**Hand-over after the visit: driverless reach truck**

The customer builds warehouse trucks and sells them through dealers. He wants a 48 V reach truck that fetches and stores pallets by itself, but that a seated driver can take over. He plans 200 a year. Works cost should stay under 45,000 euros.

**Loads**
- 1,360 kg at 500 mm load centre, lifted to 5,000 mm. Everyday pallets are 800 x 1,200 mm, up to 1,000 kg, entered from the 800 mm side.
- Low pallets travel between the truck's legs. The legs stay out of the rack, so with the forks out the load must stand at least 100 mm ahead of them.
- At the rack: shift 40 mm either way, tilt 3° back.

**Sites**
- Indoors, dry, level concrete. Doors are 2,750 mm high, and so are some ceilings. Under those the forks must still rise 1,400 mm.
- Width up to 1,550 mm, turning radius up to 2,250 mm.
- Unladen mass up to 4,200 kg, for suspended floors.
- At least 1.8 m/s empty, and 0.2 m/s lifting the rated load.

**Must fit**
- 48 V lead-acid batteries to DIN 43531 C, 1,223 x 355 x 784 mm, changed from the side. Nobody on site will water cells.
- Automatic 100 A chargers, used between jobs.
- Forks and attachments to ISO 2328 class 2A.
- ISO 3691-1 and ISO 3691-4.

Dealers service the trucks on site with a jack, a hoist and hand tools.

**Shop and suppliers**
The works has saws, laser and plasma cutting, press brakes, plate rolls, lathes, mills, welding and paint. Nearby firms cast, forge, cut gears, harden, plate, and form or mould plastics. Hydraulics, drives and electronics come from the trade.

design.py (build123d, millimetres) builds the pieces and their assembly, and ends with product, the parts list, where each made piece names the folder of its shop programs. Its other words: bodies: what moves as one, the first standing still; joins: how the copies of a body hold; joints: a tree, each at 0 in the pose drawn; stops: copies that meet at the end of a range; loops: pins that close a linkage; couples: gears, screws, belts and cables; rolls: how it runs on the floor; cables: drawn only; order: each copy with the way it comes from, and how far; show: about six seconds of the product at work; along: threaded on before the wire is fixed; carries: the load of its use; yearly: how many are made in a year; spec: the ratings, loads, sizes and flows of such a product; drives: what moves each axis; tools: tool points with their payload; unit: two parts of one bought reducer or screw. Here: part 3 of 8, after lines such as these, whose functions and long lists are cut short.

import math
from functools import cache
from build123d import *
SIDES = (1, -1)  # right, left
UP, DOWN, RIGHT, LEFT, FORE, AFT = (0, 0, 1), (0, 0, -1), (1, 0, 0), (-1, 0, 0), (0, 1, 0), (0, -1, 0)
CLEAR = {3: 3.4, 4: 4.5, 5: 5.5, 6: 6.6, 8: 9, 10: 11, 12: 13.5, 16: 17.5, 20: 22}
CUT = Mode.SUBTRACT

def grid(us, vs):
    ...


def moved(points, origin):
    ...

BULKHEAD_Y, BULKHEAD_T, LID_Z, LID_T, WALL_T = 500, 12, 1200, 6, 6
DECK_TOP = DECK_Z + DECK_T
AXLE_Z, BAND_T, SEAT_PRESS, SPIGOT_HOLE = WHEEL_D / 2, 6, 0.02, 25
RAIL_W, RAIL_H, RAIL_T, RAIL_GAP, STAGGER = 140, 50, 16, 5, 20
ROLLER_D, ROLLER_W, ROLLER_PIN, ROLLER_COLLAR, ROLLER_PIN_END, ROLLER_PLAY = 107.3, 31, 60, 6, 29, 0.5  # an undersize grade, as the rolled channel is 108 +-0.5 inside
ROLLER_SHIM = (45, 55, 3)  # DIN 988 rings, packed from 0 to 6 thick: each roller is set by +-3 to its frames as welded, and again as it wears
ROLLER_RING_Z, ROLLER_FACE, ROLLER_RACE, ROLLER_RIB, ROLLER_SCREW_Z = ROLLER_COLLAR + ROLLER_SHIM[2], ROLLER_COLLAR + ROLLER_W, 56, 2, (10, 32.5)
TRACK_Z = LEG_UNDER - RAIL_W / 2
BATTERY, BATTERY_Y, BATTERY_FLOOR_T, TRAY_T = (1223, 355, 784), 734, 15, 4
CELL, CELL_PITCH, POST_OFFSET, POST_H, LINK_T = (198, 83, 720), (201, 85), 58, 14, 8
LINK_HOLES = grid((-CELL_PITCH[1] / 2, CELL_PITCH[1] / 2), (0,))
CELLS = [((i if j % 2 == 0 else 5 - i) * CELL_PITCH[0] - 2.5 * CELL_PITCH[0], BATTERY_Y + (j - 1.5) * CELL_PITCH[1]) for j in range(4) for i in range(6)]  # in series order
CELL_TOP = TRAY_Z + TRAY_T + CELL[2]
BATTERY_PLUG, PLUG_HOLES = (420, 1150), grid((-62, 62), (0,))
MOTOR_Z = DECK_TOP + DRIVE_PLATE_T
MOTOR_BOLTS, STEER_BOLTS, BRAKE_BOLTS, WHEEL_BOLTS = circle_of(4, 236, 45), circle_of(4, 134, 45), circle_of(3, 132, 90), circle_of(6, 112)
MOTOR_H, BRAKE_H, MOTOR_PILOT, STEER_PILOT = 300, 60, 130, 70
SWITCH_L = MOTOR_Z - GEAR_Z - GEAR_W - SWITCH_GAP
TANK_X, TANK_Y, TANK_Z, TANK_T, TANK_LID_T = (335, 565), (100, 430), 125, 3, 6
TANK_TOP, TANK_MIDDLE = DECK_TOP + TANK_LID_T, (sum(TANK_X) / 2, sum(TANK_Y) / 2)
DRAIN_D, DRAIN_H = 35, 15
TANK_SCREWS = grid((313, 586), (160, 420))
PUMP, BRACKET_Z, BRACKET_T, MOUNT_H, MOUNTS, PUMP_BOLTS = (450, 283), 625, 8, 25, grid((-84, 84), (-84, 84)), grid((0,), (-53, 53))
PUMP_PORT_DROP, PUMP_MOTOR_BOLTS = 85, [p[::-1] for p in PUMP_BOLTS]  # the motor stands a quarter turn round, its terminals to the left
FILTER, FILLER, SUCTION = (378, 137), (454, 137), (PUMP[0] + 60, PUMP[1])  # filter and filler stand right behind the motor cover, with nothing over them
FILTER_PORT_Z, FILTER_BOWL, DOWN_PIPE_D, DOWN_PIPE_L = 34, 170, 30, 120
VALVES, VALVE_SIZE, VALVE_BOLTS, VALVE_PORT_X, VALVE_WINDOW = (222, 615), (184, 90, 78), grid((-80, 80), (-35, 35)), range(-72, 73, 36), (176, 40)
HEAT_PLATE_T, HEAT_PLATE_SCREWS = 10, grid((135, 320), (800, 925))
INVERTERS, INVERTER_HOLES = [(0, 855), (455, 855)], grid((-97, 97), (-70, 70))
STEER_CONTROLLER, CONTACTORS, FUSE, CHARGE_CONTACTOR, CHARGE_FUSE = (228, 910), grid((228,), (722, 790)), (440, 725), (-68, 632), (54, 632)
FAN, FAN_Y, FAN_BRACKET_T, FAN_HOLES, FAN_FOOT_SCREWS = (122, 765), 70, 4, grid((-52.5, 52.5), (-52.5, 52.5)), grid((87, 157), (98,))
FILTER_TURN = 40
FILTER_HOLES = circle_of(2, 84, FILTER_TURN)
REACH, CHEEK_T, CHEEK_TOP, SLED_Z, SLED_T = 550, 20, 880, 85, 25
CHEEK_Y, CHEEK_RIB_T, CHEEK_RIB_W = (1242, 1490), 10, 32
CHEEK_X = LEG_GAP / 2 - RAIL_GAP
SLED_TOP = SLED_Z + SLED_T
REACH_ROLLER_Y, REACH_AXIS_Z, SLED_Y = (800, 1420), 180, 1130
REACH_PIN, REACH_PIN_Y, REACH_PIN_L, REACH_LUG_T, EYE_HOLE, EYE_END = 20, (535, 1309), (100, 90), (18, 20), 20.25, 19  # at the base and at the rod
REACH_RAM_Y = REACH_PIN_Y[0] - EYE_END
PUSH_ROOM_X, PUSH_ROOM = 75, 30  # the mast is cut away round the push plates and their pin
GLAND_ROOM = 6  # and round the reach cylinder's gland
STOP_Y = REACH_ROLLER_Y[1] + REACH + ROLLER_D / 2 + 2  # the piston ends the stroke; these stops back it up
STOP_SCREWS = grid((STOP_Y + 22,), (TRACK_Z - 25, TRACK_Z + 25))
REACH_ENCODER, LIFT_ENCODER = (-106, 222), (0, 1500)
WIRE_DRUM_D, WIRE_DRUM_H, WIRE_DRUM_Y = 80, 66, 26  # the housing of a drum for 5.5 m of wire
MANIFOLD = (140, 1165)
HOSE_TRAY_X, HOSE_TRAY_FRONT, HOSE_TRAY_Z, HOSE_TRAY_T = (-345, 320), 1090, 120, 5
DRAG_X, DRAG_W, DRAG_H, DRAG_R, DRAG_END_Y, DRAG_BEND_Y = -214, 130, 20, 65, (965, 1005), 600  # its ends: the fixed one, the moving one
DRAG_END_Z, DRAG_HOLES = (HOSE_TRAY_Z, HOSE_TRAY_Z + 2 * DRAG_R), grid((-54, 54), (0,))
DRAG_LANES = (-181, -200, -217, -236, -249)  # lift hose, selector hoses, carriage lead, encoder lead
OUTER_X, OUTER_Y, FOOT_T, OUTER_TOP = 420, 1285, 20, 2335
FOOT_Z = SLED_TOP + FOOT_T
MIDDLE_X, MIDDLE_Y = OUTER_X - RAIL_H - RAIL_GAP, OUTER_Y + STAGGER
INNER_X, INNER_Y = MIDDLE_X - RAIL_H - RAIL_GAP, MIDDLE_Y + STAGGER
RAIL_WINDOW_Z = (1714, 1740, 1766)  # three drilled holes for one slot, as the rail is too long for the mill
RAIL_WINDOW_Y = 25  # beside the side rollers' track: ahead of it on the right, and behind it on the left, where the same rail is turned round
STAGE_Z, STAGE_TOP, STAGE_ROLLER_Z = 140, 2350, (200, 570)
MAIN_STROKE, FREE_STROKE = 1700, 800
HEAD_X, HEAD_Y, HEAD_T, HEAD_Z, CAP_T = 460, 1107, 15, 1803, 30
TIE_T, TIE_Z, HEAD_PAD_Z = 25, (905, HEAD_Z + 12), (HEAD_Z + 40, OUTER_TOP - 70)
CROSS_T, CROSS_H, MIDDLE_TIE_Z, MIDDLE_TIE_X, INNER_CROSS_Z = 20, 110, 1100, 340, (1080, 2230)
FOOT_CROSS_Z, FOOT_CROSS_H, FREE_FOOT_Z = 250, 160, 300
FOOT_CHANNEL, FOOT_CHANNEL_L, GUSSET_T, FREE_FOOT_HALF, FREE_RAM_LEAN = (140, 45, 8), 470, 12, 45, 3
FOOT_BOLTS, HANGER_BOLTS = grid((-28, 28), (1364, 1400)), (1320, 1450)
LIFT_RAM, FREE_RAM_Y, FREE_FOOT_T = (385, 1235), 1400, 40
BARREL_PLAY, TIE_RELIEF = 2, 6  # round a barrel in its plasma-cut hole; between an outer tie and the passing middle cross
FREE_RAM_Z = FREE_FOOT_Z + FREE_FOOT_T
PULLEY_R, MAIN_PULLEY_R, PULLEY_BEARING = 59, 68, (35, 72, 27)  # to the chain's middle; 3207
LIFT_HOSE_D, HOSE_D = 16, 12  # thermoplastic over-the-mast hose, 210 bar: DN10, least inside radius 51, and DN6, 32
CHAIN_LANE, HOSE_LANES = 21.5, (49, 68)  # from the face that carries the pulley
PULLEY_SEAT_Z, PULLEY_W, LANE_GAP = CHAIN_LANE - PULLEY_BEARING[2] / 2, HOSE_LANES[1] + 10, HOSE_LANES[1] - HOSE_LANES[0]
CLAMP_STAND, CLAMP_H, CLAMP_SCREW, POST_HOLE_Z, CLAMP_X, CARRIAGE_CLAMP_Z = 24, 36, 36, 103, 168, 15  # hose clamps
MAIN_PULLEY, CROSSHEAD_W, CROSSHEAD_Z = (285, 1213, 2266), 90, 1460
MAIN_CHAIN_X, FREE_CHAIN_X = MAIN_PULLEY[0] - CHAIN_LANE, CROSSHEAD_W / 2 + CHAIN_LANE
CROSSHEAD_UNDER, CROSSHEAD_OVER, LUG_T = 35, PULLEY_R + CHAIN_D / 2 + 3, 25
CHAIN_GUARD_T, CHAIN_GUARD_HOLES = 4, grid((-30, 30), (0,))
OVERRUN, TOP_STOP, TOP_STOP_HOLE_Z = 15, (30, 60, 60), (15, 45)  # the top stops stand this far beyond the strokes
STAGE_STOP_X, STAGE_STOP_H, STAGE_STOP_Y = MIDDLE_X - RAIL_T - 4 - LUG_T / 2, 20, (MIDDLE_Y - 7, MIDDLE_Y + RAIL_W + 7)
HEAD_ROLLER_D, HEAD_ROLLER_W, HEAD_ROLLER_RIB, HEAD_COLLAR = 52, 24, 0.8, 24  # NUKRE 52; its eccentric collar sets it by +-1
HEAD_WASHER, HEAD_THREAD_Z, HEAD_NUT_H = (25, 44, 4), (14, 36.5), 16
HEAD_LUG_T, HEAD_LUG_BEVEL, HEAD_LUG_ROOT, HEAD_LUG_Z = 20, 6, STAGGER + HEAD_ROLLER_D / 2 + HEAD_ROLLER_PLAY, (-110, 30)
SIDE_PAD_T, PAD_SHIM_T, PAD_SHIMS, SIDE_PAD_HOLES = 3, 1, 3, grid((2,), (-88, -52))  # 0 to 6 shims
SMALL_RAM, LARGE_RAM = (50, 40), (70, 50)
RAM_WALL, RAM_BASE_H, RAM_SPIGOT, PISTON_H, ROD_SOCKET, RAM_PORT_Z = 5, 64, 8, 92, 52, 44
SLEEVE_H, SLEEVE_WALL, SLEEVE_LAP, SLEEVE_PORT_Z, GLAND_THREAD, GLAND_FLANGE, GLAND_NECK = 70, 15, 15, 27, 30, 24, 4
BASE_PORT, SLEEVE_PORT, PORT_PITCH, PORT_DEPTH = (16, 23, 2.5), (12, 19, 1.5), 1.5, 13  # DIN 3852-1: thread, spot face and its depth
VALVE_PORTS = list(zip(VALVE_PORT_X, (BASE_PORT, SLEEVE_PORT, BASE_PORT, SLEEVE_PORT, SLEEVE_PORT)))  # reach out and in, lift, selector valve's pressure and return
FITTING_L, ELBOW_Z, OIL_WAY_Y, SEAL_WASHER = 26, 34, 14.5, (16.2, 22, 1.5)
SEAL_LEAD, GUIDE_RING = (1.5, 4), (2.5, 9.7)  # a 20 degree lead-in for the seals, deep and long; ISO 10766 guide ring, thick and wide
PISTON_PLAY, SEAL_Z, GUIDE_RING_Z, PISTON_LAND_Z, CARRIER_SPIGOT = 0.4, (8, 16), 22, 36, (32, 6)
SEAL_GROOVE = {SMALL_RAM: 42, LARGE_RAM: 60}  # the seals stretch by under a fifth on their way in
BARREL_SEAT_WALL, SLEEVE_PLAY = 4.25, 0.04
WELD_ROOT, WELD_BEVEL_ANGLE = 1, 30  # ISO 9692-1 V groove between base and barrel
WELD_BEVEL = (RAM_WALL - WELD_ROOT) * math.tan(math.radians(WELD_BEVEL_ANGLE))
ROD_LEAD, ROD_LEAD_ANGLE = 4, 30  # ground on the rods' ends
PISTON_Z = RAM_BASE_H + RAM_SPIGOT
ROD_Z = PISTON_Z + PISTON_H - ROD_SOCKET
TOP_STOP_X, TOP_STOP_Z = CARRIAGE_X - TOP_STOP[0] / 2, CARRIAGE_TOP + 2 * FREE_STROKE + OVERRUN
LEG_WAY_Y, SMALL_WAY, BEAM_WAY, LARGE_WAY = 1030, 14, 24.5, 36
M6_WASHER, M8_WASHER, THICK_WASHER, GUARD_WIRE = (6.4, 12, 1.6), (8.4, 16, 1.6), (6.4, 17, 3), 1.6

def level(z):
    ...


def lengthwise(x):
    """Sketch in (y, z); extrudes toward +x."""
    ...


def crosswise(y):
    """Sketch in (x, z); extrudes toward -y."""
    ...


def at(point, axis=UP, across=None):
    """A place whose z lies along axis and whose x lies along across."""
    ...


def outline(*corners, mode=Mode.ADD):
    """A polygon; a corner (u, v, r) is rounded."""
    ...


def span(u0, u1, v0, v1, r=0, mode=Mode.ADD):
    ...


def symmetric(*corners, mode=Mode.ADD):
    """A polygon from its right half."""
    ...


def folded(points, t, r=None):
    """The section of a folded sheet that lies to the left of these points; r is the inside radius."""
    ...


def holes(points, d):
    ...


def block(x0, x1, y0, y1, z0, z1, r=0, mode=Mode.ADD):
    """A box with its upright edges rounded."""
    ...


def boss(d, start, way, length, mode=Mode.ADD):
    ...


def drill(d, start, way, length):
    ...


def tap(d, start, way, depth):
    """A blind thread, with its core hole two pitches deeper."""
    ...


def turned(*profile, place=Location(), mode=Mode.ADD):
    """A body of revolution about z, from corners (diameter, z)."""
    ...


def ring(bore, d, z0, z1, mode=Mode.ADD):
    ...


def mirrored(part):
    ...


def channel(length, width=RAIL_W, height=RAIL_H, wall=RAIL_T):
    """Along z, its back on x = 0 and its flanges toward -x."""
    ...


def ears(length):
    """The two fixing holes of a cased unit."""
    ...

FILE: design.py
def motor_case(height):
    """An open AC motor on a square flange, with a slotted end shield and three terminal studs."""
    block(-105, 105, -105, 105, 0, 15, 20)
    turned((0, 15), (204, 15), (204, 45), (192, 45), (192, height - 70), (208, height - 70), (208, height, 8), (0, height))
    with PolarLocations(100, 20):
        with Locations((0, 0, height - 38)):
            Box(20, 14, 40, mode=CUT)
    block(-50, 50, 85, 112, height - 110, height - 76, 4)
    for x in (-32, 0, 32):
        boss(9, (x, 112, height - 93), FORE, 10)


def make_traction_stator():
    with BuildPart() as stator:
        motor_case(MOTOR_H)
        turned((0, -12), (MOTOR_PILOT - 2, -12), (MOTOR_PILOT - 0.05, -11), (MOTOR_PILOT - 0.05, 0), (0, 0))
        drill(30.1, (0, 0, -12), UP, MOTOR_H + 12)
        drill(111, (0, 0, 49.9), UP, 180.2)
        for x, y in MOTOR_BOLTS:
            drill(CLEAR[10], (x, y, 0), UP, 15)
        for x, y in BRAKE_BOLTS:
            drill(8, (x, y, MOTOR_H), DOWN, 20)
    return stator.part


def make_traction_rotor():
    end, top = 395 - MOTOR_Z, MOTOR_H + BRAKE_H + 22
    with BuildPart() as rotor:
        turned((0, end), (28, end), (29.98, end + 1), (29.98, 50), (110, 50), (110, 230), (29.98, 230), (29.98, top - 1), (28, top), (0, top))
        block(10, 18, -3.99, 3.99, end + 3, end + 31)
        block(12, 20, -20, 20, MOTOR_H + 2, top, mode=CUT)
    return rotor.part


def make_brake_body():
    with BuildPart() as brake:
        turned((44, 0), (152, 0), (152, 24), (146, 24), (146, 27), (152, 27), (152, BRAKE_H, 3), (44, BRAKE_H), (44, 20.1), (116, 20.1), (116, 9.9), (44, 9.9))
        for x, y in BRAKE_BOLTS:
            drill(CLEAR[8], (x, y, 0), UP, BRAKE_H)
        for x, y in ears(70):
            drill(6, (x, y, BRAKE_H), DOWN, 14)
    return brake.part


def make_brake_disc():
    with BuildPart() as disc:
        ring(30, 114, 10, 20)
        block(12.02, 20, -10, 10, 10, 20)
    return disc.part


def make_motor_encoder():
    with BuildPart() as encoder:
        block(-55, 55, -12, 12, 0, 4, 5)
        boss(72, (0, 0, 0), UP, 32)
        drill(31, (0, 0, 0), UP, 24)
        for x, y in ears(70):
            drill(CLEAR[6], (x, y, 0), UP, 4)
    return encoder.part


def make_tooth_switch():
    """Counts the ring gear's teeth both ways, as a check on the steering encoder: its Hall elements span 2 mm, on the pitch circle, where tooth and gap are each 6 wide."""
    with BuildPart() as switch:
        turned((0, -SWITCH_L), (12, -SWITCH_L), (12, 0), (19, 0), (19, 4), (12, 4), (12, 18), (0, 18))
    return switch.part


def make_fan_bracket():
    x, z = FAN
    with BuildPart() as bracket:
        with BuildSketch(lengthwise(x - 65)):
            folded([(FAN_Y, z + 65), (FAN_Y, MOTOR_Z), (FAN_Y + 42, MOTOR_Z)], FAN_BRACKET_T)
        extrude(amount=130)
        with BuildSketch(crosswise(FAN_Y)):
            for v in range(-48, 49, 12):
                with Locations((x, z + v)):
                    SlotOverall(2 * math.sqrt(56**2 - v * v), 8)
        extrude(amount=-FAN_BRACKET_T, mode=CUT)
        for u, v in moved(FAN_HOLES, FAN):
            drill(4, (u, FAN_Y, v), FORE, FAN_BRACKET_T)
        for u, v in FAN_FOOT_SCREWS:
            drill(CLEAR[6], (u, v, MOTOR_Z), UP, FAN_BRACKET_T)
    return bracket.part


def make_fan():
    with BuildPart() as fan:
        block(-60, 60, -60, 60, 0, 25, 6)
        ring(44, 114, 0, 25, CUT)
        with PolarLocations(39, 7):
            with Locations(Pos(0, 0, 12.5) * Rot(35, 0, 0)):
                Box(40, 28, 2)
        for x, y in FAN_HOLES:
            drill(CLEAR[4], (x, y, 0), UP, 25)
    return fan.part


def make_fan_guard():
    with BuildPart() as guard:
        with BuildSketch():
            for d in range(116, 20, -16):
                Circle(d / 2)
                Circle(d / 2 - GUARD_WIRE, mode=CUT)
            for turn in (45, -45):
                Rectangle(2 * math.hypot(*FAN_HOLES[0]), 2 * GUARD_WIRE, rotation=turn)
            with Locations(FAN_HOLES):
                Circle(4.5)
            holes(FAN_HOLES, CLEAR[4])
        extrude(amount=GUARD_WIRE)
    return guard.part


# ---------------------------------------------------------------- Power pack, controllers and battery
def make_tank_body():
    """One of two halves, about the tank's middle."""
    width, half = TANK_X[1] - TANK_X[0], (TANK_Y[1] - TANK_Y[0]) / 2
    with BuildPart() as tank:
        with BuildSketch(lengthwise(-width / 2)):
            folded([(-half, DECK_TOP), (-half, TANK_Z), (0, TANK_Z)], TANK_T, 10)
        extrude(amount=width)
        drill(CLEAR[16], (0, 0, TANK_Z), UP, TANK_T)
    return tank.part


def make_drain_boss():
    with BuildPart() as socket:
        ring(16, DRAIN_D, -DRAIN_H, 0)
    return socket.part


def make_drain_plug():
    with BuildPart() as plug:
        turned((0, -12), (16, -12), (16, 0), (22, 0), (22, 5), (0, 5))
        with BuildSketch(level(5)):
            RegularPolygon(4, 6, major_radius=False)
        extrude(amount=-7, mode=CUT)
    return plug.part


def make_tank_end():
    y0, y1, z = TANK_Y[0] + TANK_T, TANK_Y[1] - TANK_T, TANK_Z + TANK_T
    with BuildPart() as end:
        with BuildSketch(lengthwise(0)):
            outline((y0, DECK_TOP), (y0, z, 10), (y1, z, 10), (y1, DECK_TOP))
        extrude(amount=TANK_T)
    return end.part


def make_tank_lid():
    with BuildPart() as lid:
        with BuildSketch(level(DECK_TOP)):
            outline((297, TANK_Y[0] - 15, 10), (601, TANK_Y[0] - 15, 70), (601, TANK_Y[1] + 20, 10), (297, TANK_Y[1] + 20, 10))
            holes(TANK_SCREWS, CLEAR[8])
            holes([FILTER, FILLER], 60.5)
            holes(moved(FILTER_HOLES, FILTER) + moved(FILTER_HOLES, FILLER), 6)
            holes([SUCTION], LARGE_WAY)
        extrude(amount=TANK_LID_T)
    return lid.part


def make_pump_bracket():
    x, y = PUMP
    with BuildPart() as bracket:
        with BuildSketch(crosswise(y + 106)):
            folded([(x + 124, TANK_TOP), (x + 124, BRACKET_Z), (x - 124, BRACKET_Z), (x - 124, TANK_TOP)], BRACKET_T, 10)
        extrude(amount=212)
        with BuildSketch(lengthwise(x - 130)):
            outline((y - 30, TANK_TOP + 25, 12), (y + 30, TANK_TOP + 25, 12), (y + 55, BRACKET_Z - 42, 12), (y - 55, BRACKET_Z - 42, 12))
        extrude(amount=260, mode=CUT)
        drill(160, (x, y, BRACKET_Z), DOWN, BRACKET_T)
        for u, v in moved(MOUNTS, PUMP):
            drill(8, (u, v, BRACKET_Z), DOWN, BRACKET_T)
    return bracket.part


def make_rubber_mount():
    with BuildPart() as mount:
        turned((0, -10), (8, -10), (8, 0), (40, 0), (40, MOUNT_H), (8, MOUNT_H), (8, MOUNT_H - 12), (0, MOUNT_H - 12))
    return mount.part

def make_pump_motor():
    with BuildPart() as motor:
        motor_case(285)
        drill(50.1, (0, 0, 0), UP, 8)
        for x, y in MOUNTS:
            drill(CLEAR[8], (x, y, 0), UP, 15)
        for x, y in PUMP_MOTOR_BOLTS:
            drill(10, (x, y, 0), UP, 22)
    return motor.part


def make_gear_pump():
    with BuildPart() as pump:
        block(-42, 42, -66, 66, -12, 0, 30)
        block(-42, 42, -42, 42, -118, -12, 14)
        boss(50, (0, 0, 0), UP, 6)
        boss(32, (-50, 0, -PUMP_PORT_DROP), RIGHT, 126)
        boss(28, (SUCTION[0] - PUMP[0], 0, -PUMP_PORT_DROP), DOWN, 30)
        for x, y in PUMP_BOLTS:
            drill(CLEAR[10], (x, y, 0), DOWN, 12)
    return pump.part


def tank_fitting(depth, *head):
    with BuildPart() as fitting:
        turned((0, -depth), (60, -depth), (60, 0), (68, 0), *head)
        with BuildSketch():
            RectangleRounded(102, 24, 8, rotation=FILTER_TURN)
            holes(FILTER_HOLES, CLEAR[6])
        extrude(amount=4)
    return fitting.part


def make_return_filter():
    """Its hose comes in from the side, so that the element is drawn with the hose on. Its down pipe ends under the oil with all cylinders out."""
    with BuildPart() as housing:
        add(tank_fitting(FILTER_BOWL, (68, 62, 10), (0, 62)))
        boss(DOWN_PIPE_D, (0, 0, -FILTER_BOWL), DOWN, DOWN_PIPE_L)
    return housing.part


def make_filler_cap():
    """Its neck brings the cap up above the motor cover's sill."""
    return tank_fitting(70, (68, 4), (50, 4), (50, 140), (60, 140), (60, 165, 8), (0, 165))


def make_valve_block():
    """Its working ports open in its back, through the bulkhead."""
    length, width, height = VALVE_SIZE
    with BuildPart() as valves:
        block(-length / 2, length / 2, -width / 2, width / 2, 0, height, 3)
        for x, y in grid((-54, -18, 18, 54), (-19, 19)):
            turned((0, height), (32, height), (32, 122), (16, 122), (16, 132), (0, 132), place=Pos(x, y))
        boss(22, (0, -width / 2, 30), AFT, 34)  # the lift line's pressure sensor
        for x, (d, _, _) in VALVE_PORTS:
            drill(d, (x, 0, 0), UP, PORT_DEPTH + 2)
        for x, y in VALVE_BOLTS:
            drill(CLEAR[8], (x, y, 0), UP, height)
    return valves.part


def make_controller_plate():
    with BuildPart() as plate:
        with BuildSketch(crosswise(BULKHEAD_Y)):
            outline((-129, 592, 10), (116, 592, 10), (116, 685, 10), (570, 685, 10), (570, 945, 10), (-129, 945, 10))
            holes(HEAT_PLATE_SCREWS, CLEAR[8])
            holes(CONTROLLER_SCREWS, 6)
        extrude(amount=HEAT_PLATE_T)
    return plate.part


CONTROLLER_SCREWS = [p for c in INVERTERS for p in moved(INVERTER_HOLES, c)] + moved(ears(110), STEER_CONTROLLER) + [p for c in (*CONTACTORS, FUSE, CHARGE_CONTACTOR, CHARGE_FUSE) for p in moved(ears(80), c)]


def make_inverter():
    with BuildPart() as inverter:
        block(-107, 107, -82, 82, 0, 4, 6)
        block(-88, 88, -80, 80, 4, 52, 10)
        for x in (-64, -32, 0, 32, 64):  # U, V, W, B+, B-
            boss(18, (x, -45, 52), UP, 10)
        block(-40, 40, 35, 65, 52, 66, 3)
        for x, y in INVERTER_HOLES:
            drill(CLEAR[6], (x, y, 0), UP, 4)
    return inverter.part


def stud_unit(width, height):
    """A power part with a stud at each end."""
    with BuildPart() as unit:
        block(-60, 60, -14, 14, 0, 4, 5)
        block(-40, 40, -width / 2, width / 2, 0, height, 6)
        for x in (-24, 24):
            boss(18, (x, 0, height), UP, 10)
        for x, y in ears(80):
            drill(CLEAR[6], (x, y, 0), UP, 4)
    return unit.part


def make_horn():
    with BuildPart() as horn:
        block(-60, 60, -12, 12, 0, 4, 5)
        turned((0, 0), (40, 0), (40, 22), (84, 26), (84, 44, 5), (0, 50))
        for x, y in ears(80):
            drill(CLEAR[6], (x, y, 0), UP, 4)
    return horn.part


def make_battery_tray():
    """One of two halves."""
    length, width, height = BATTERY
    with BuildPart() as tray:
        with BuildSketch(lengthwise(-length / 2)):
            folded([(-width / 2, height), (-width / 2, 0), (0, 0)], TRAY_T, 6)
        extrude(amount=length)
    return tray.part


def make_battery_end():
    half, height = BATTERY[1] / 2 - TRAY_T, BATTERY[2]
    with BuildPart() as end:
        with BuildSketch(lengthwise(-TRAY_T / 2)):
            outline((-half, height), (-half, TRAY_T, 6), (half, TRAY_T, 6), (half, height))
            holes(grid((-100, 100), (height - 32,)), 30)
        extrude(amount=TRAY_T)
    return end.part


def make_cell():
    length, width, height = CELL
    with BuildPart() as cell:
        with Locations((0, 0, height / 2)):
            Box(length, width, height)
        chamfer(cell.edges().group_by(Axis.Z)[0], 4)
        boss(34, (0, 0, height), UP, 22)
        for x in (-POST_OFFSET, POST_OFFSET):
            boss(18, (x, 0, height), UP, POST_H)
            drill(10, (x, 0, height), UP, POST_H)
    return cell.part


def make_cell_link():
    with BuildPart() as link:
        with BuildSketch():
            SlotCenterToCenter(CELL_PITCH[1], 32)
            holes(LINK_HOLES, CLEAR[10])
        extrude(amount=LINK_T)
    return link.part


def make_pole_screw():
    """Its head is moulded over with plastic, whose skirt seals on the link's insulation."""
    with BuildPart() as bolt:
        turned((0, -20), (8.8, -20), (10, -19.4), (10, 0), (28, 0), (28, 3), (0, 3))
        with BuildSketch():
            RegularPolygon(11, 6, major_radius=False)
        extrude(amount=13)
    return bolt.part


def link_places():
    for (x0, y0), (x1, y1) in zip(CELLS, CELLS[1:]):
        yield Pos((x0 + x1) / 2, y0, CELL_TOP + POST_H) if y0 == y1 else Pos(x0 + math.copysign(POST_OFFSET, x0), (y0 + y1) / 2, CELL_TOP + POST_H) * Rot(0, 0, 90)


def make_battery_plug():
    with BuildPart() as plug:
        block(-72, 72, -14, 14, 0, 4, 5)
        block(-50, 50, -35, 35, 0, 36, 4)
        for x, y in PLUG_HOLES:
            drill(CLEAR[6], (x, y, 0), UP, 4)
    return plug.part


# ---------------------------------------------------------------- Hydraulic cylinders, about their axis
def oil_way(d, start, way, depth):
    """A hole that ends in the drill's point."""
    turned((0, 0), (d, 0), (d, depth), (0, depth + 0.3 * d), place=at(start, way), mode=CUT)


def port(size, radius, z, depth):
    """A spot-faced fine thread on the -y side, and its core hole to this depth."""
    d, spot, sunk = size
    drill(spot, (0, -radius, z), FORE, sunk)
    drill(d, (0, sunk - radius, z), FORE, PORT_DEPTH)
    oil_way(d - PORT_PITCH, (0, sunk - radius, z), FORE, depth)


def base_port_depth(size):
    return size[0] / 2 + RAM_WALL - BASE_PORT[2] + OIL_WAY_Y


def ram_base(size):
    """The oil way opens on both sides of the ring that the piston rests on. The spigot centres the barrel and backs the V groove, which is welded full and dressed flush."""
    bore, d = size[0], size[0] + 2 * RAM_WALL
    with BuildPart() as base:
        turned((0, 0), (d - 2, 0), (d, 1), (d, RAM_BASE_H - WELD_BEVEL), (bore + 2 * WELD_ROOT, RAM_BASE_H), (bore - 0.2, RAM_BASE_H), (bore - 0.2, PISTON_Z - 1), (bore - 2.2, PISTON_Z), (0, PISTON_Z))
        oil_way(11, (0, OIL_WAY_Y, PISTON_Z), DOWN, PISTON_Z - RAM_PORT_Z)
        port(BASE_PORT, d / 2, RAM_PORT_Z, base_port_depth(size))
    return base.part


def ram_barrel(size, stroke):
    """Honed cylinder tube, bought with its ends turned true to the bore: a weld bevel, and the sleeve's seat with a lead-in for the seal. The shop can't finish so deep a bore."""
    bore, top = size[0], sleeve_z(stroke) + SLEEVE_LAP
    d, seat = bore + 2 * RAM_WALL, bore + 2 * BARREL_SEAT_WALL
    with BuildPart() as barrel:
        turned((bore, RAM_BASE_H), (bore + 2 * WELD_ROOT, RAM_BASE_H), (d, RAM_BASE_H + WELD_BEVEL), (d, top - SLEEVE_LAP - 1.5), (seat, top - SLEEVE_LAP - 0.5), (seat, top - 0.5), (seat - 1, top),
               (bore + 2 * SEAL_LEAD[0], top), (bore, top - SEAL_LEAD[1]))
    return barrel.part


def sleeve_z(stroke):
    """The piston's neck meets the gland at the end of the stroke."""
    return PISTON_Z + PISTON_H + stroke + GLAND_THREAD - SLEEVE_H


def ram_sleeve(size):
    """Centred on the barrel's turned seat; its throat is wider than the bore, and its mouth is bored plain for the gland's O-ring."""
    bore, d, thread_z, mouth = size[0], size[0] + 2 * SLEEVE_WALL, SLEEVE_H - GLAND_THREAD - 2, SLEEVE_H - GLAND_NECK
    socket, throat, relief_z = bore + 2 * BARREL_SEAT_WALL + SLEEVE_PLAY, bore + 2 * SEAL_LEAD[0], SLEEVE_LAP + 5
    with BuildPart() as sleeve:
        turned((socket, 0), (d - 2, 0), (d, 1), (d, SLEEVE_H), (bore + 8, SLEEVE_H), (bore + 7, SLEEVE_H - 1), (bore + 7, mouth), (bore + 6, mouth), (bore + 6, thread_z), (bore + 7, thread_z),
               (bore + 7, relief_z), (throat, relief_z), (throat, SLEEVE_LAP), (socket, SLEEVE_LAP))
        port(SLEEVE_PORT, d / 2, SLEEVE_PORT_Z, SLEEVE_WALL)
    return sleeve.part


def ram_gland(size):
    """Grooves for the rod seal and the wiper inside, a neck for the O-ring outside."""
    (bore, rod), d = size, size[0] + 2 * SLEEVE_WALL
    with BuildPart() as gland:
        turned((rod + 0.1, -GLAND_THREAD), (bore + 3, -GLAND_THREAD), (bore + 6, 1.5 - GLAND_THREAD), (bore + 6, -GLAND_NECK), (bore + 2, -GLAND_NECK), (bore + 2, 0), (d, 0), (d, GLAND_FLANGE - 2), (d - 4, GLAND_FLANGE),
               (rod + 3, GLAND_FLANGE), (rod + 3, 21), (rod + 8, 21), (rod + 8, 16), (rod + 0.1, 16), (rod + 0.1, 10), (rod + 8, 10), (rod + 8, 3), (rod + 0.1, 3))
        for x in (-bore / 2 - 7, bore / 2 + 7):
            drill(5.5, (x, 0, GLAND_FLANGE), DOWN, 7)
    return gland.part


def wiper(size):
    rod = size[1]
    with BuildPart() as lip:
        turned((rod + 0.6, 16), (rod + 8, 16), (rod + 8, 21), (rod + 2.6, 21), (rod + 2.6, GLAND_FLANGE), (rod - 1, GLAND_FLANGE + 2), (rod - 1, GLAND_FLANGE - 1))
    return lip.part


def gland_ring(size):
    """A 3 mm cord in a 2.5 mm gap."""
    with BuildPart() as cord:
        Torus(size[0] / 2 + 2.5, 1.5)
    return cord.part


def fitting(size, nose=0):
    """A straight stud with the hose's swivel nut on it; its collar seals on z = 0. The nose holds a hose-burst valve."""
    d, stud = size[0], 0.75 * size[0]
    with BuildPart() as stud_end:
        boss(d, (0, 0, -stud), UP, stud + FITTING_L)
        boss(d - 3, (0, 0, 0), DOWN, stud + nose)
        boss(d + 6, (0, 0, 0), UP, 3)
        for z0, z1 in ((3, 9), (12, FITTING_L - 1)):
            with BuildSketch(level(z0)):
                RegularPolygon(d / 2 + 3, 6, major_radius=False)
            extrude(amount=z1 - z0)
        drill(d - 7, (0, 0, FITTING_L), DOWN, FITTING_L + stud + nose)
    return stud_end.part


def elbow(size, nose=0):
    """A stud fitting with a swivel elbow on it; the hose leaves along -y."""
    d = size[0]
    with BuildPart() as corner:
        add(fitting(size, nose))
        block(-d / 2, d / 2, -d / 2, d / 2, FITTING_L, ELBOW_Z + d / 2)
        boss(d - 1, (0, 0, ELBOW_Z), AFT, FITTING_L)
        with BuildSketch(crosswise(-13)):
            with Locations((0, ELBOW_Z)):
                RegularPolygon(d / 2 + 3, 6, major_radius=False)
        extrude(amount=FITTING_L - 14)
        drill(d - 7, (0, 0, 0), UP, ELBOW_Z + 1)
        drill(d - 8, (0, 1, ELBOW_Z), AFT, FITTING_L + 1)
    return corner.part


def make_breather():
    with BuildPart() as plug:
        turned((6.5, -9), (12, -9), (12, 0), (18, 0), (18, 3), (14, 3), (14, 14, 3), (0, 14), (0, 11), (6.5, 11))
        with BuildSketch(level(3)):
            RegularPolygon(8.5, 6, major_radius=False)
            Circle(7, mode=CUT)
        extrude(amount=5)
    return plug.part


def ram_piston(size):
    """The guide ring slides onto its nose. The long neck ends the stroke with seal and ring still in the honed bore, short of the sleeve's weld."""
    bore, rod = size
    d, socket, recess, groove, neck = bore - PISTON_PLAY, rod + 0.1, CARRIER_SPIGOT[0], bore - 2 * GUIDE_RING[0], bore - 3
    shoulder, floor, roof = GUIDE_RING_Z + GUIDE_RING[1], PISTON_H - ROD_SOCKET, GUIDE_RING_Z + CARRIER_SPIGOT[1] + 0.5
    with BuildPart() as piston:
        turned((recess, GUIDE_RING_Z), (groove - 1, GUIDE_RING_Z), (groove, GUIDE_RING_Z + 0.5), (groove, shoulder), (d, shoulder), (d, PISTON_LAND_Z), (neck, PISTON_LAND_Z + 2), (neck, PISTON_H),
               (socket, PISTON_H), (socket, floor), (CLEAR[16], floor), (CLEAR[16], roof), (recess, roof))
    return piston.part


def guide_ring(size):
    """Its split lets the oil past, so that no pressure is trapped between it and the seal."""
    with BuildPart() as band:
        ring(size[0] - 2 * GUIDE_RING[0], size[0] - 0.15, 0, GUIDE_RING[1] - 0.2)
        block(0, size[0], -1, 1, 0, GUIDE_RING[1], mode=CUT)
    return band.part


def seal_carrier(size):
    """The piston's lower half. The seal is stretched into its closed groove, and a full land on each side backs it to 0.2 from the bore; the upper one closes the guide ring's groove."""
    d, seat, spigot, top = size[0] - PISTON_PLAY, SEAL_GROOVE[size], CARRIER_SPIGOT[0] - 0.04, GUIDE_RING_Z + CARRIER_SPIGOT[1]
    with BuildPart() as carrier:
        turned((26, 0), (32, 0), (32, 1.5), (d - 2, 1.5), (d, 2.5), (d, SEAL_Z[0]), (seat, SEAL_Z[0]), (seat, SEAL_Z[1]), (d, SEAL_Z[1]), (d, GUIDE_RING_Z),
               (spigot, GUIDE_RING_Z), (spigot, top - 1), (spigot - 2, top), (CLEAR[16], top), (CLEAR[16], 18), (26, 18))
    return carrier.part


def chromed_bar(d, z0, z1):
    """Both ends have a lead-in."""
    end = d - 2 * ROD_LEAD * math.tan(math.radians(ROD_LEAD_ANGLE))
    turned((0, z0), (end, z0), (d, z0 + ROD_LEAD), (d, z1 - ROD_LEAD), (end, z1), (0, z1))


def ram_rod(size, length):
    with BuildPart() as rod:
        chromed_bar(size[1], 0, length)
        tap(16, (0, 0, 0), UP, 28)
        tap(16, (0, 0, length), DOWN, 28)
    return rod.part


def seal(bore, d, width):
    with BuildPart() as lip:
        ring(bore, d, 0, width)
    return lip.part


def bolted_base(size):
    with BuildPart() as base:
        add(ram_base(size))
        tap(16, (0, 0, 0), UP, 27)
    return base.part


def make_small_base():
    return bolted_base(SMALL_RAM)


def make_reach_base():
    with BuildPart() as base:
        add(ram_base(SMALL_RAM))
        drill(EYE_HOLE, (-SMALL_RAM[0], 0, EYE_END), RIGHT, 2 * SMALL_RAM[0])
    return base.part


def make_small_sleeve():
    return ram_sleeve(SMALL_RAM)


def make_small_gland():
    return ram_gland(SMALL_RAM)


def make_small_piston():
    return ram_piston(SMALL_RAM)


def make_small_seal_carrier():
    return seal_carrier(SMALL_RAM)


def make_large_seal_carrier():
    return seal_carrier(LARGE_RAM)


def make_large_base():
    return bolted_base(LARGE_RAM)


def make_large_sleeve():
    return ram_sleeve(LARGE_RAM)


def make_large_gland():
    return ram_gland(LARGE_RAM)


def make_large_piston():
    return ram_piston(LARGE_RAM)


def make_reach_barrel():
    return ram_barrel(SMALL_RAM, REACH)


def make_lift_barrel():
    return ram_barrel(SMALL_RAM, MAIN_STROKE)


def make_free_lift_barrel():
    return ram_barrel(LARGE_RAM, FREE_STROKE)


def make_reach_rod():
    """Its gland goes on from the piston's end, so that no seal passes the pin's hole."""
    d, eye = SMALL_RAM[1], REACH_PIN_Y[1] - REACH_RAM_Y - ROD_Z
    with BuildPart() as rod:
        chromed_bar(d, 0, eye + EYE_END + 2)
        tap(16, (0, 0, 0), UP, 28)
        drill(EYE_HOLE, (-d, 0, eye), RIGHT, 2 * d)
    return rod.part


def make_lift_rod():
    return ram_rod(SMALL_RAM, STAGE_TOP - FOOT_Z - ROD_Z)


def make_free_lift_rod():
    return ram_rod(LARGE_RAM, CROSSHEAD_Z - CROSSHEAD_UNDER - FREE_RAM_Z - ROD_Z)


# ---------------------------------------------------------------- Reach carriage
def make_roller_pin():
    """Located by its spigot and welded all round, with the roller off; the shims lie on its collar."""
    stud, end = ROLLER_SHIM[0] - 0.05, ROLLER_PIN_END
    with BuildPart() as pin:
        turned((0, -15), (23, -15), (SPIGOT_HOLE - 0.1, -14), (SPIGOT_HOLE - 0.1, 0), (ROLLER_PIN, 0), (ROLLER_PIN, ROLLER_COLLAR), (stud, ROLLER_COLLAR), (stud, end - 1), (stud - 2, end), (0, end))
        tap(20, (0, 0, end), DOWN, end - ROLLER_COLLAR)
    return pin.part


def make_roller_cap():  # its side roller is drawn as a nose and its screws as one stud
    """The roller's inner ring; it is drawn down onto the shims."""
    tip, bore, rib, (screw_end, floor) = RAIL_GAP + RAIL_H - RAIL_T - ROLLER_PLAY, ROLLER_SHIM[0], ROLLER_RACE + 6, ROLLER_SCREW_Z
    z0, z1 = ROLLER_RING_Z + ROLLER_RIB, ROLLER_FACE - ROLLER_RIB
    with BuildPart() as cap:
        turned((0, screw_end), (20, screw_end), (20, floor), (bore, floor), (bore, ROLLER_RING_Z), (rib, ROLLER_RING_Z), (rib, z0), (ROLLER_RACE, z0), (ROLLER_RACE, z1), (rib, z1),
               (rib, ROLLER_FACE), (22, ROLLER_FACE), (18, tip), (0, tip))
    return cap.part


def make_roller():
    """Its back is recessed, and clears the pivot's weld with all shims out."""
    race, rib, z0, z1 = ROLLER_RACE + 0.1, ROLLER_RACE + 8, ROLLER_RING_Z + ROLLER_RIB + 0.1, ROLLER_FACE - ROLLER_RIB - 0.1
    with BuildPart() as roller:
        turned((race, z0), (76, z0), (76, ROLLER_COLLAR), (ROLLER_D, ROLLER_COLLAR, 2), (ROLLER_D, ROLLER_FACE, 2), (rib, ROLLER_FACE), (rib, z1), (race, z1))
    return roller.part


def cheek_plate(top):
    with BuildPart() as plate:
        with BuildSketch(lengthwise(-CHEEK_T / 2)):
            outline((735, SLED_Z, 20), (CHEEK_Y[1], SLED_Z, 20), (CHEEK_Y[1], top), (CHEEK_Y[0], top), (CHEEK_Y[0], 520, 200), (1120, 285, 80), (735, 285, 20))
            holes(grid(REACH_ROLLER_Y, (TRACK_Z,)), SPIGOT_HOLE)
        extrude(amount=CHEEK_T)
    return plate.part


def make_reach_cheek():
    with BuildPart() as cheek:
        add(cheek_plate(CHEEK_TOP))
        for y in HANGER_BOLTS:
            tap(12, (0, y, CHEEK_TOP), DOWN, 26)
    return cheek.part


def make_cheek_rib():
    """A rim along a cheek's top, under the mast hanger, which runs out down its front edge."""
    (back, front), w = CHEEK_Y, CHEEK_RIB_W
    with BuildPart() as rib:
        with BuildSketch(lengthwise(-CHEEK_RIB_T / 2)):
            outline((back, CHEEK_TOP), (back, CHEEK_TOP - w), (front - w, CHEEK_TOP - w, 25), (front - w, 630, 200), (front - 12, 520), (front, 520), (front, CHEEK_TOP))
        extrude(amount=CHEEK_RIB_T)
    return rib.part


def make_reach_floor():
    with BuildPart() as floor:
        with BuildSketch(level(SLED_Z)):
            span(CHEEK_T - CHEEK_X, CHEEK_X - CHEEK_T, SLED_Y, OUTER_Y + RAIL_W)
            holes(FOOT_BOLTS, 16)
            holes(moved(ears(60), MANIFOLD), 6)
            holes([(s * LIFT_RAM[0], LIFT_RAM[1]) for s in SIDES], 32)
        extrude(amount=SLED_T)
    return floor.part


def make_reach_tie():
    with BuildPart() as tie:
        block(CHEEK_T - CHEEK_X, CHEEK_X - CHEEK_T, 760, 840, SLED_Z, SLED_TOP)
    return tie.part


def make_push_plate():
    """One on each side of the reach rod, welded on with a pin in place; its foot runs back under the gland."""
    y, z = REACH_PIN_Y[1], REACH_AXIS_Z
    with BuildPart() as plate:
        with BuildSketch(lengthwise(-REACH_LUG_T[1] / 2)):
            outline((y - 76, SLED_TOP), (y + 21, SLED_TOP), (y + 21, z + 24, 15), (y - 22, z + 24, 15), (y - 22, z - 42, 10), (y - 76, SLED_TOP + 12))
            holes([(y, z)], EYE_HOLE)
        extrude(amount=REACH_LUG_T[1])
    return plate.part


def make_drag_bracket():
    """Carries the energy chain's moving end, and pulls the reach encoder's wire."""
    x, y, z = DRAG_X - DRAG_W / 2, DRAG_END_Y[1], DRAG_END_Z[1]
    with BuildPart() as bracket:
        with BuildSketch(lengthwise(x)):
            folded([(SLED_Y, SLED_Z), (SLED_Y, z), (y - 20, z)], HOSE_TRAY_T)
        extrude(amount=REACH_ENCODER[0] - 8 - x)
        for u, v in moved(DRAG_HOLES, (DRAG_X, y)):
            drill(5, (u, v, z), DOWN, HOSE_TRAY_T)
    return bracket.part


def make_drag_end():  # its bracket and strain relief drawn as one
    with BuildPart() as end:
        block(-DRAG_W / 2, DRAG_W / 2, -15, 15, 0, DRAG_H, 3)
        for x, d in zip(DRAG_LANES, (LIFT_HOSE_D, HOSE_D, HOSE_D, HOSE_D, 6)):
            drill(d, (x - DRAG_X, -15, DRAG_H / 2), FORE, 30)
        for x, y in DRAG_HOLES:
            drill(CLEAR[5], (x, y, 0), UP, DRAG_H)
    return end.part


def make_reach_stop():
    with BuildPart() as stop:
        block(-25, 0, 0, 44, -50, 50)
        for y, z in STOP_SCREWS:
            drill(CLEAR[12], (0, y - STOP_Y, z - TRACK_Z), LEFT, 25)
    return stop.part


def make_rating_plate():
    with BuildPart() as plate:
        block(-82, 82, -48, 48, 0, 1, 4)
    return plate.part


def make_lift_manifold():
    with BuildPart() as manifold:
        block(-50, 50, -14, 14, 0, 4, 5)
        block(-30, 30, -25, 25, 0, 50, 2)
        for x, y in ears(60):
            drill(CLEAR[6], (x, y, 0), UP, 4)
    return manifold.part


def make_draw_wire():
    with BuildPart() as encoder:
        block(-50, 50, -14, 14, 0, 4, 5)
        block(-30, 30, -25, 25, 0, 62, 8)
        boss(WIRE_DRUM_D, (0, WIRE_DRUM_Y, 0), UP, WIRE_DRUM_H)
        boss(12, (18, 0, 62), UP, 8)
        for x, y in ears(60):
            drill(CLEAR[6], (x, y, 0), UP, 4)
    return encoder.part


# ---------------------------------------------------------------- Mast
def make_outer_rail():
    with BuildPart() as rail:
        add(channel(OUTER_TOP - FOOT_Z))
        for z in RAIL_WINDOW_Z:
            drill(23, (0, RAIL_WINDOW_Y, z - FOOT_Z), LEFT, RAIL_T)
    return rail.part


def stage_rail():
    with BuildPart() as rail:
        add(channel(STAGE_TOP - STAGE_Z))
        for z in STAGE_ROLLER_Z:
            drill(SPIGOT_HOLE, (0, -STAGGER, z - STAGE_Z), LEFT, RAIL_T)
    return rail.part


def make_right_stage_rail():
    return stage_rail()


def make_left_stage_rail():
    return mirrored(stage_rail())


def head_lug_blank():
    (low, top), front = HEAD_LUG_Z, HEAD_ROLLER_D / 2 - 2
    with BuildPart() as blank:
        with BuildSketch():
            outline((-HEAD_LUG_ROOT, low), (front, low, 10), (front, top, 15), (-HEAD_LUG_ROOT, top))
            holes([(0, 0)], HEAD_COLLAR)
            holes(SIDE_PAD_HOLES, 6)
        extrude(amount=HEAD_LUG_T / 2, both=True)
    return blank.part


def make_head_lug():
    """The roller's hole lies on its origin, x toward the forks; its double-bevelled edge is welded from both sides to a rail's front flange."""
    with BuildPart() as lug:
        add(head_lug_blank())
        chamfer(lug.edges().filter_by(Axis.Y).group_by(Axis.X)[0], HEAD_LUG_BEVEL)
    return lug.part


def pad_plate(t):
    """Lies on a head lug, and reaches back beside the next stage's web."""
    with BuildPart() as plate:
        with BuildSketch():
            span(2 - HEAD_LUG_ROOT, 16, SIDE_PAD_HOLES[0][1] - 12, SIDE_PAD_HOLES[1][1] + 12, 4)
            holes(SIDE_PAD_HOLES, CLEAR[6])
        extrude(amount=t / 2, both=True)
    return plate.part


def make_side_pad():
    return pad_plate(SIDE_PAD_T)


def make_pad_shim():
    return pad_plate(PAD_SHIM_T)


def make_head_stud():  # its eccentric collar is drawn concentric
    """z = 0 is its lug's inner face."""
    shoulder, (z0, z1), collar = -HEAD_WASHER[2], HEAD_THREAD_Z, HEAD_COLLAR - 0.03
    inner, outer = shoulder - HEAD_ROLLER_RIB, shoulder - HEAD_ROLLER_RIB - HEAD_ROLLER_W
    with BuildPart() as stud:
        turned((0, outer - HEAD_ROLLER_RIB), (37, outer - HEAD_ROLLER_RIB), (37, outer), (31, outer), (31, inner), (37, inner), (37, shoulder), (collar, shoulder), (collar, z0 - 1), (collar - 2, z0), (20, z0), (20, z1), (0, z1))
        with BuildSketch(level(outer - HEAD_ROLLER_RIB)):
            RegularPolygon(5, 6, major_radius=False)
        extrude(amount=6, mode=CUT)
    return stud.part


def make_head_roller():
    top = -HEAD_WASHER[2] - HEAD_ROLLER_RIB - 0.1
    low = top - HEAD_ROLLER_W + 0.2
    with BuildPart() as roller:
        turned((31.1, low), (HEAD_ROLLER_D, low, 1), (HEAD_ROLLER_D, top, 1), (31.1, top))
    return roller.part


def make_head_nut():
    with BuildPart() as nut:
        with BuildSketch():
            RegularPolygon(15, 6, major_radius=False)
            Circle(10, mode=CUT)
        extrude(amount=HEAD_NUT_H)
    return nut.part


def make_mast_foot():
    (x, y), notch = LIFT_RAM, REACH_PIN_Y[1] + PUSH_ROOM
    with BuildPart() as foot:
        with BuildSketch(level(SLED_TOP)):
            symmetric((PUSH_ROOM_X, notch, 12), (PUSH_ROOM_X, OUTER_Y), (x - 55, OUTER_Y, 15), (x - 55, y - 45, 15), (OUTER_X, y - 45, 15), (OUTER_X, OUTER_Y + RAIL_W), (60, OUTER_Y + RAIL_W, 15), (60, LIFT_ENCODER[1] + 25, 15))
            holes([*FOOT_BOLTS, (x, y), (-x, y)], CLEAR[16])
            holes(moved(ears(60), LIFT_ENCODER), 6)
        extrude(amount=FOOT_T)
    return foot.part


def make_outer_tie():
    """Ties the outer rails behind the moving stages, and steadies the lift cylinders; the upper one, welded to the head brace, anchors the main chains."""
    (x, y), chain, back = LIFT_RAM, MAIN_PULLEY[1] - MAIN_PULLEY_R, HEAD_Y + HEAD_T
    front, notch = MAIN_PULLEY[1] - 20, (MAIN_PULLEY[0] - HOSE_LANES[0] + 11, MAIN_PULLEY[0] - HOSE_LANES[1] - 11)  # the hoses pass in the notch
    with BuildPart() as tie:
        with BuildSketch():
            symmetric((HEAD_X - HEAD_T, back), (HEAD_X - HEAD_T, OUTER_Y), (OUTER_X - RAIL_H, OUTER_Y), (OUTER_X - RAIL_H, OUTER_Y - TIE_RELIEF, 3), (MIDDLE_TIE_X + 3, OUTER_Y - TIE_RELIEF),
                      (MIDDLE_TIE_X + 3, front, 4), (notch[0], front), (notch[0], chain - 3, 6), (notch[1], chain - 3, 6), (notch[1], front))
            holes([(x, y), (-x, y)], SMALL_RAM[0] + 2 * (RAM_WALL + BARREL_PLAY))
            holes(grid((MAIN_CHAIN_X, -MAIN_CHAIN_X), (chain,)), CLEAR[16])
        extrude(amount=TIE_T)
    return tie.part


def make_mast_hanger():
    """Welded to its rail last, while it and the mast's foot are screwed down in the mast's own unpainted reach carriage; the two weldments stay a pair."""
    with BuildPart() as hanger:
        block(-20, 20, OUTER_Y, 1485, CHEEK_TOP, CHEEK_TOP + 50)
        for y in HANGER_BOLTS:
            drill(CLEAR[12], (CHEEK_X - CHEEK_T / 2 - OUTER_X - 20, y, CHEEK_TOP), UP, 50)
    return hanger.part


def make_rail_guard():
    with BuildPart() as strip:
        block(-5, 5, OUTER_Y + RAIL_W, OUTER_Y + RAIL_W + 100, CHEEK_TOP + 50, HEAD_Z)
    return strip.part


def make_head_pad():
    with BuildPart() as pad:
        block(0, HEAD_X - HEAD_T - OUTER_X, OUTER_Y, OUTER_Y + RAIL_W, 0, 70)
    return pad.part


def make_head_side():
    with BuildPart() as side:
        with BuildSketch(lengthwise(-HEAD_T / 2)):
            outline((HEAD_Y, HEAD_Z + 12), (1178, HEAD_Z + 12), (1178, HEAD_Z), (1478, HEAD_Z, 6), (1478, OUTER_TOP, 6), (HEAD_Y, OUTER_TOP))
            span(1228, 1360, 1912, 2263, 4, CUT)
        extrude(amount=HEAD_T)
    return side.part


def make_head_brace():
    half = HEAD_X - HEAD_T
    with BuildPart() as brace:
        with BuildSketch(crosswise(HEAD_Y + HEAD_T)):
            symmetric((250, HEAD_Z - 28, 30), (280, HEAD_Z), (half, HEAD_Z), (half, OUTER_TOP))
            for s in SIDES:
                outline((s * 78, 2086, 22), (s * 370, 1905, 12), (s * 370, 2252, 12), mode=CUT)
            symmetric((0, 2134, 14), (235, 2268, 14), mode=CUT)
            symmetric((0, 2038, 14), (222, 1905, 22), mode=CUT)
        extrude(amount=HEAD_T)
    return brace.part


def cross_plate(half, height=CROSS_H):
    with BuildPart() as plate:
        block(-half, half, -CROSS_T, 0, 0, height)
    return plate.part


def make_middle_cross():
    """It arches over the reach rod's end and, with the mast drawn back, the cylinder's gland."""
    with BuildPart() as plate:
        with BuildSketch(crosswise(0)):
            symmetric((PUSH_ROOM_X, REACH_AXIS_Z + PUSH_ROOM - STAGE_Z, 12), (PUSH_ROOM_X, 0), (MIDDLE_X, 0), (MIDDLE_X, CROSS_H))
            holes([(0, REACH_AXIS_Z - STAGE_Z)], SMALL_RAM[0] + 2 * (SLEEVE_WALL + GLAND_ROOM))
        extrude(amount=CROSS_T)
    return plate.part

def make_inner_cross():
    with BuildPart() as plate:
        add(cross_plate(INNER_X))
        for s, z in grid(SIDES, TOP_STOP_HOLE_Z):  # the upper one carries the carriage's stops
            drill(12, (s * TOP_STOP_X, 0, TOP_STOP_Z + z - INNER_CROSS_Z[1]), AFT, CROSS_T)
    return plate.part


def make_carriage_stop():
    """Screwed on once the carriage is in; a carriage side meets it if the forks are held up while the mast lowers."""
    width, depth, height = TOP_STOP
    with BuildPart() as stop:
        block(-width / 2, width / 2, 0, depth, 0, height)
        for z in TOP_STOP_HOLE_Z:
            drill(CLEAR[12], (0, 0, z), FORE, depth)
    return stop.part


def make_stage_stop():
    """Bridges the mast cap's opening; its stem keeps the inner stage's top roller in the rail."""
    middle, half, z = sum(STAGE_STOP_Y) / 2, (STAGE_STOP_Y[1] - STAGE_STOP_Y[0]) / 2, STAGE_TOP + CAP_T
    low = STAGE_ROLLER_Z[1] + MAIN_STROKE + ROLLER_D / 2 + OVERRUN
    with BuildPart() as stop:
        with BuildSketch(lengthwise(-LUG_T / 2).shift_origin((-LUG_T / 2, middle, 0))):
            symmetric((30, low, 4), (30, z, 4), (half + 18, z), (half + 18, z + STAGE_STOP_H, 4))
        extrude(amount=LUG_T)
        for y in STAGE_STOP_Y:
            drill(CLEAR[12], (0, y, z), UP, STAGE_STOP_H)
    return stop.part


def make_foot_cross():
    """Carries the free-lift cylinder and hangs on the main chains."""
    return cross_plate(INNER_X, FOOT_CROSS_H)


def make_foot_channel():
    """Welded toes-on behind the foot cross, it closes that into a box, which takes the free-lift cylinder's twist."""
    return channel(FOOT_CHANNEL_L, *FOOT_CHANNEL)


def make_foot_channel_end():
    """Keeps the box square at its end."""
    width, height, wall = FOOT_CHANNEL
    with BuildPart() as end:
        with BuildSketch(lengthwise(-GUSSET_T / 2)):
            span(INNER_Y - CROSS_T - height + wall, INNER_Y - CROSS_T, wall - width / 2, width / 2 - wall, 6)
        extrude(amount=GUSSET_T)
    return end.part


def make_foot_gusset():
    """One on each side of the free-lift foot; the channel's flanges back its ends."""
    low, top, nose = FOOT_CROSS_Z + 8, FOOT_CROSS_Z + FOOT_CROSS_H - 8, FREE_RAM_Y + 25
    with BuildPart() as gusset:
        with BuildSketch(lengthwise(-GUSSET_T / 2)):
            outline((INNER_Y, low), (INNER_Y + 20, low), (nose, FREE_FOOT_Z - 8, 6), (nose, FREE_RAM_Z + 8, 6), (FREE_RAM_Y - 10, FREE_RAM_Z + 8, 20), (INNER_Y + 20, top), (INNER_Y, top))
        extrude(amount=GUSSET_T)
    return gusset.part


def make_clamp_post():
    with BuildPart() as post:
        block(-15, 15, -CROSS_T / 2, CROSS_T / 2, 0, POST_HOLE_Z + 17)
        drill(6, (0, -CROSS_T / 2, POST_HOLE_Z), FORE, CROSS_T)
    return post.part


def make_hose_clamp():  # its two halves and their rubber lining drawn as one
    with BuildPart() as clamp:
        block(-13, CLAMP_SCREW + 8, -7, 7, 0, CLAMP_H, 2)
        for x, d in ((0, LIFT_HOSE_D), (LANE_GAP, HOSE_D)):
            drill(d, (x, -7, CLAMP_STAND), FORE, 14)
        drill(CLEAR[6], (CLAMP_SCREW, 0, 0), UP, CLAMP_H)
    return clamp.part


def make_middle_tie():
    with BuildPart() as tie:
        with BuildSketch(level(MIDDLE_TIE_Z)):
            symmetric((MIDDLE_TIE_X, 1200, 10), (MIDDLE_TIE_X, MIDDLE_Y), (MIDDLE_X - RAIL_H, MIDDLE_Y), (MIDDLE_X - RAIL_H, 1244, 12))
        extrude(amount=TIE_T)
    return tie.part


def make_mast_cap():
    """It lies close over the main chains, and keeps them on their pulleys."""
    x, y = LIFT_RAM
    with BuildPart() as cap:
        with BuildSketch(level(STAGE_TOP)):
            symmetric((HEAD_X, 1155, 10), (HEAD_X, 1490, 10), (MIDDLE_X - RAIL_H, 1490), (MIDDLE_X - RAIL_H, 1254))
            span(RAIL_T - 3 - MIDDLE_X, MIDDLE_X - RAIL_T + 3, MIDDLE_Y + RAIL_T - 3, MIDDLE_Y + RAIL_W - RAIL_T + 3, 4, CUT)  # the inner stage's rollers go in here
            holes([(x, y), (-x, y)], CLEAR[16])
            holes(grid((STAGE_STOP_X, -STAGE_STOP_X), STAGE_STOP_Y), 12)
        extrude(amount=CAP_T)
    return cap.part


def make_pulley_lug():
    _, y, z = MAIN_PULLEY
    with BuildPart() as lug:
        with BuildSketch(lengthwise(-LUG_T / 2)):
            outline((y - 55, STAGE_TOP), (y - 32, z - 32, 22), (y + 32, z - 32, 22), (y + 32, STAGE_TOP))
            holes([(y, z)], SPIGOT_HOLE)
        extrude(amount=LUG_T)
    return lug.part


def make_anchor_lug():
    """The chain's hole lies on its origin; it is welded on at +y."""
    with BuildPart() as lug:
        with BuildSketch():
            reach = MIDDLE_Y - MAIN_PULLEY[1] - MAIN_PULLEY_R
            outline((-18, -21, 12), (18, -21, 12), (18, reach), (-18, reach))
            holes([(0, 0)], CLEAR[16])
        extrude(amount=-LUG_T)
    return lug.part


def make_free_lift_foot():
    with BuildPart() as foot:
        block(-FREE_FOOT_HALF, FREE_FOOT_HALF, INNER_Y, FREE_RAM_Y + 42, FREE_FOOT_Z, FREE_RAM_Z)
        drill(CLEAR[16], (0, FREE_RAM_Y, FREE_RAM_Z), DOWN, FREE_FOOT_T)
    return foot.part


def make_free_lift_clamp():
    """Steadies the barrel sideways; the slot lets it lean forward with its laden foot, so that it braces nothing."""
    with BuildPart() as clamp:
        with BuildSketch(level(INNER_CROSS_Z[0])):
            symmetric((85, INNER_Y), (85, INNER_Y + 38, 8), (54, FREE_RAM_Y - 12, 10), (54, FREE_RAM_Y + 57, 52))
            with Locations((0, FREE_RAM_Y + FREE_RAM_LEAN / 2)):
                SlotCenterToCenter(FREE_RAM_LEAN, LARGE_RAM[0] + 2 * (RAM_WALL + BARREL_PLAY), rotation=90, mode=CUT)
            holes(grid((FREE_CHAIN_X, -FREE_CHAIN_X), (FREE_RAM_Y - PULLEY_R,)), CLEAR[16])
        extrude(amount=LUG_T)
    return clamp.part


def make_crosshead():
    with BuildPart() as head:
        block(-CROSSHEAD_W / 2, CROSSHEAD_W / 2, -30, 30, -CROSSHEAD_UNDER, CROSSHEAD_OVER)
        drill(CLEAR[16], (0, 0, -CROSSHEAD_UNDER), UP, CROSSHEAD_UNDER + CROSSHEAD_OVER)
        for s in SIDES:
            drill(SPIGOT_HOLE, (s * CROSSHEAD_W / 2, 0, 0), (-s, 0, 0), 22)
        for x, y in CHAIN_GUARD_HOLES:
            tap(8, (x, y, CROSSHEAD_OVER), DOWN, 16)
    return head.part
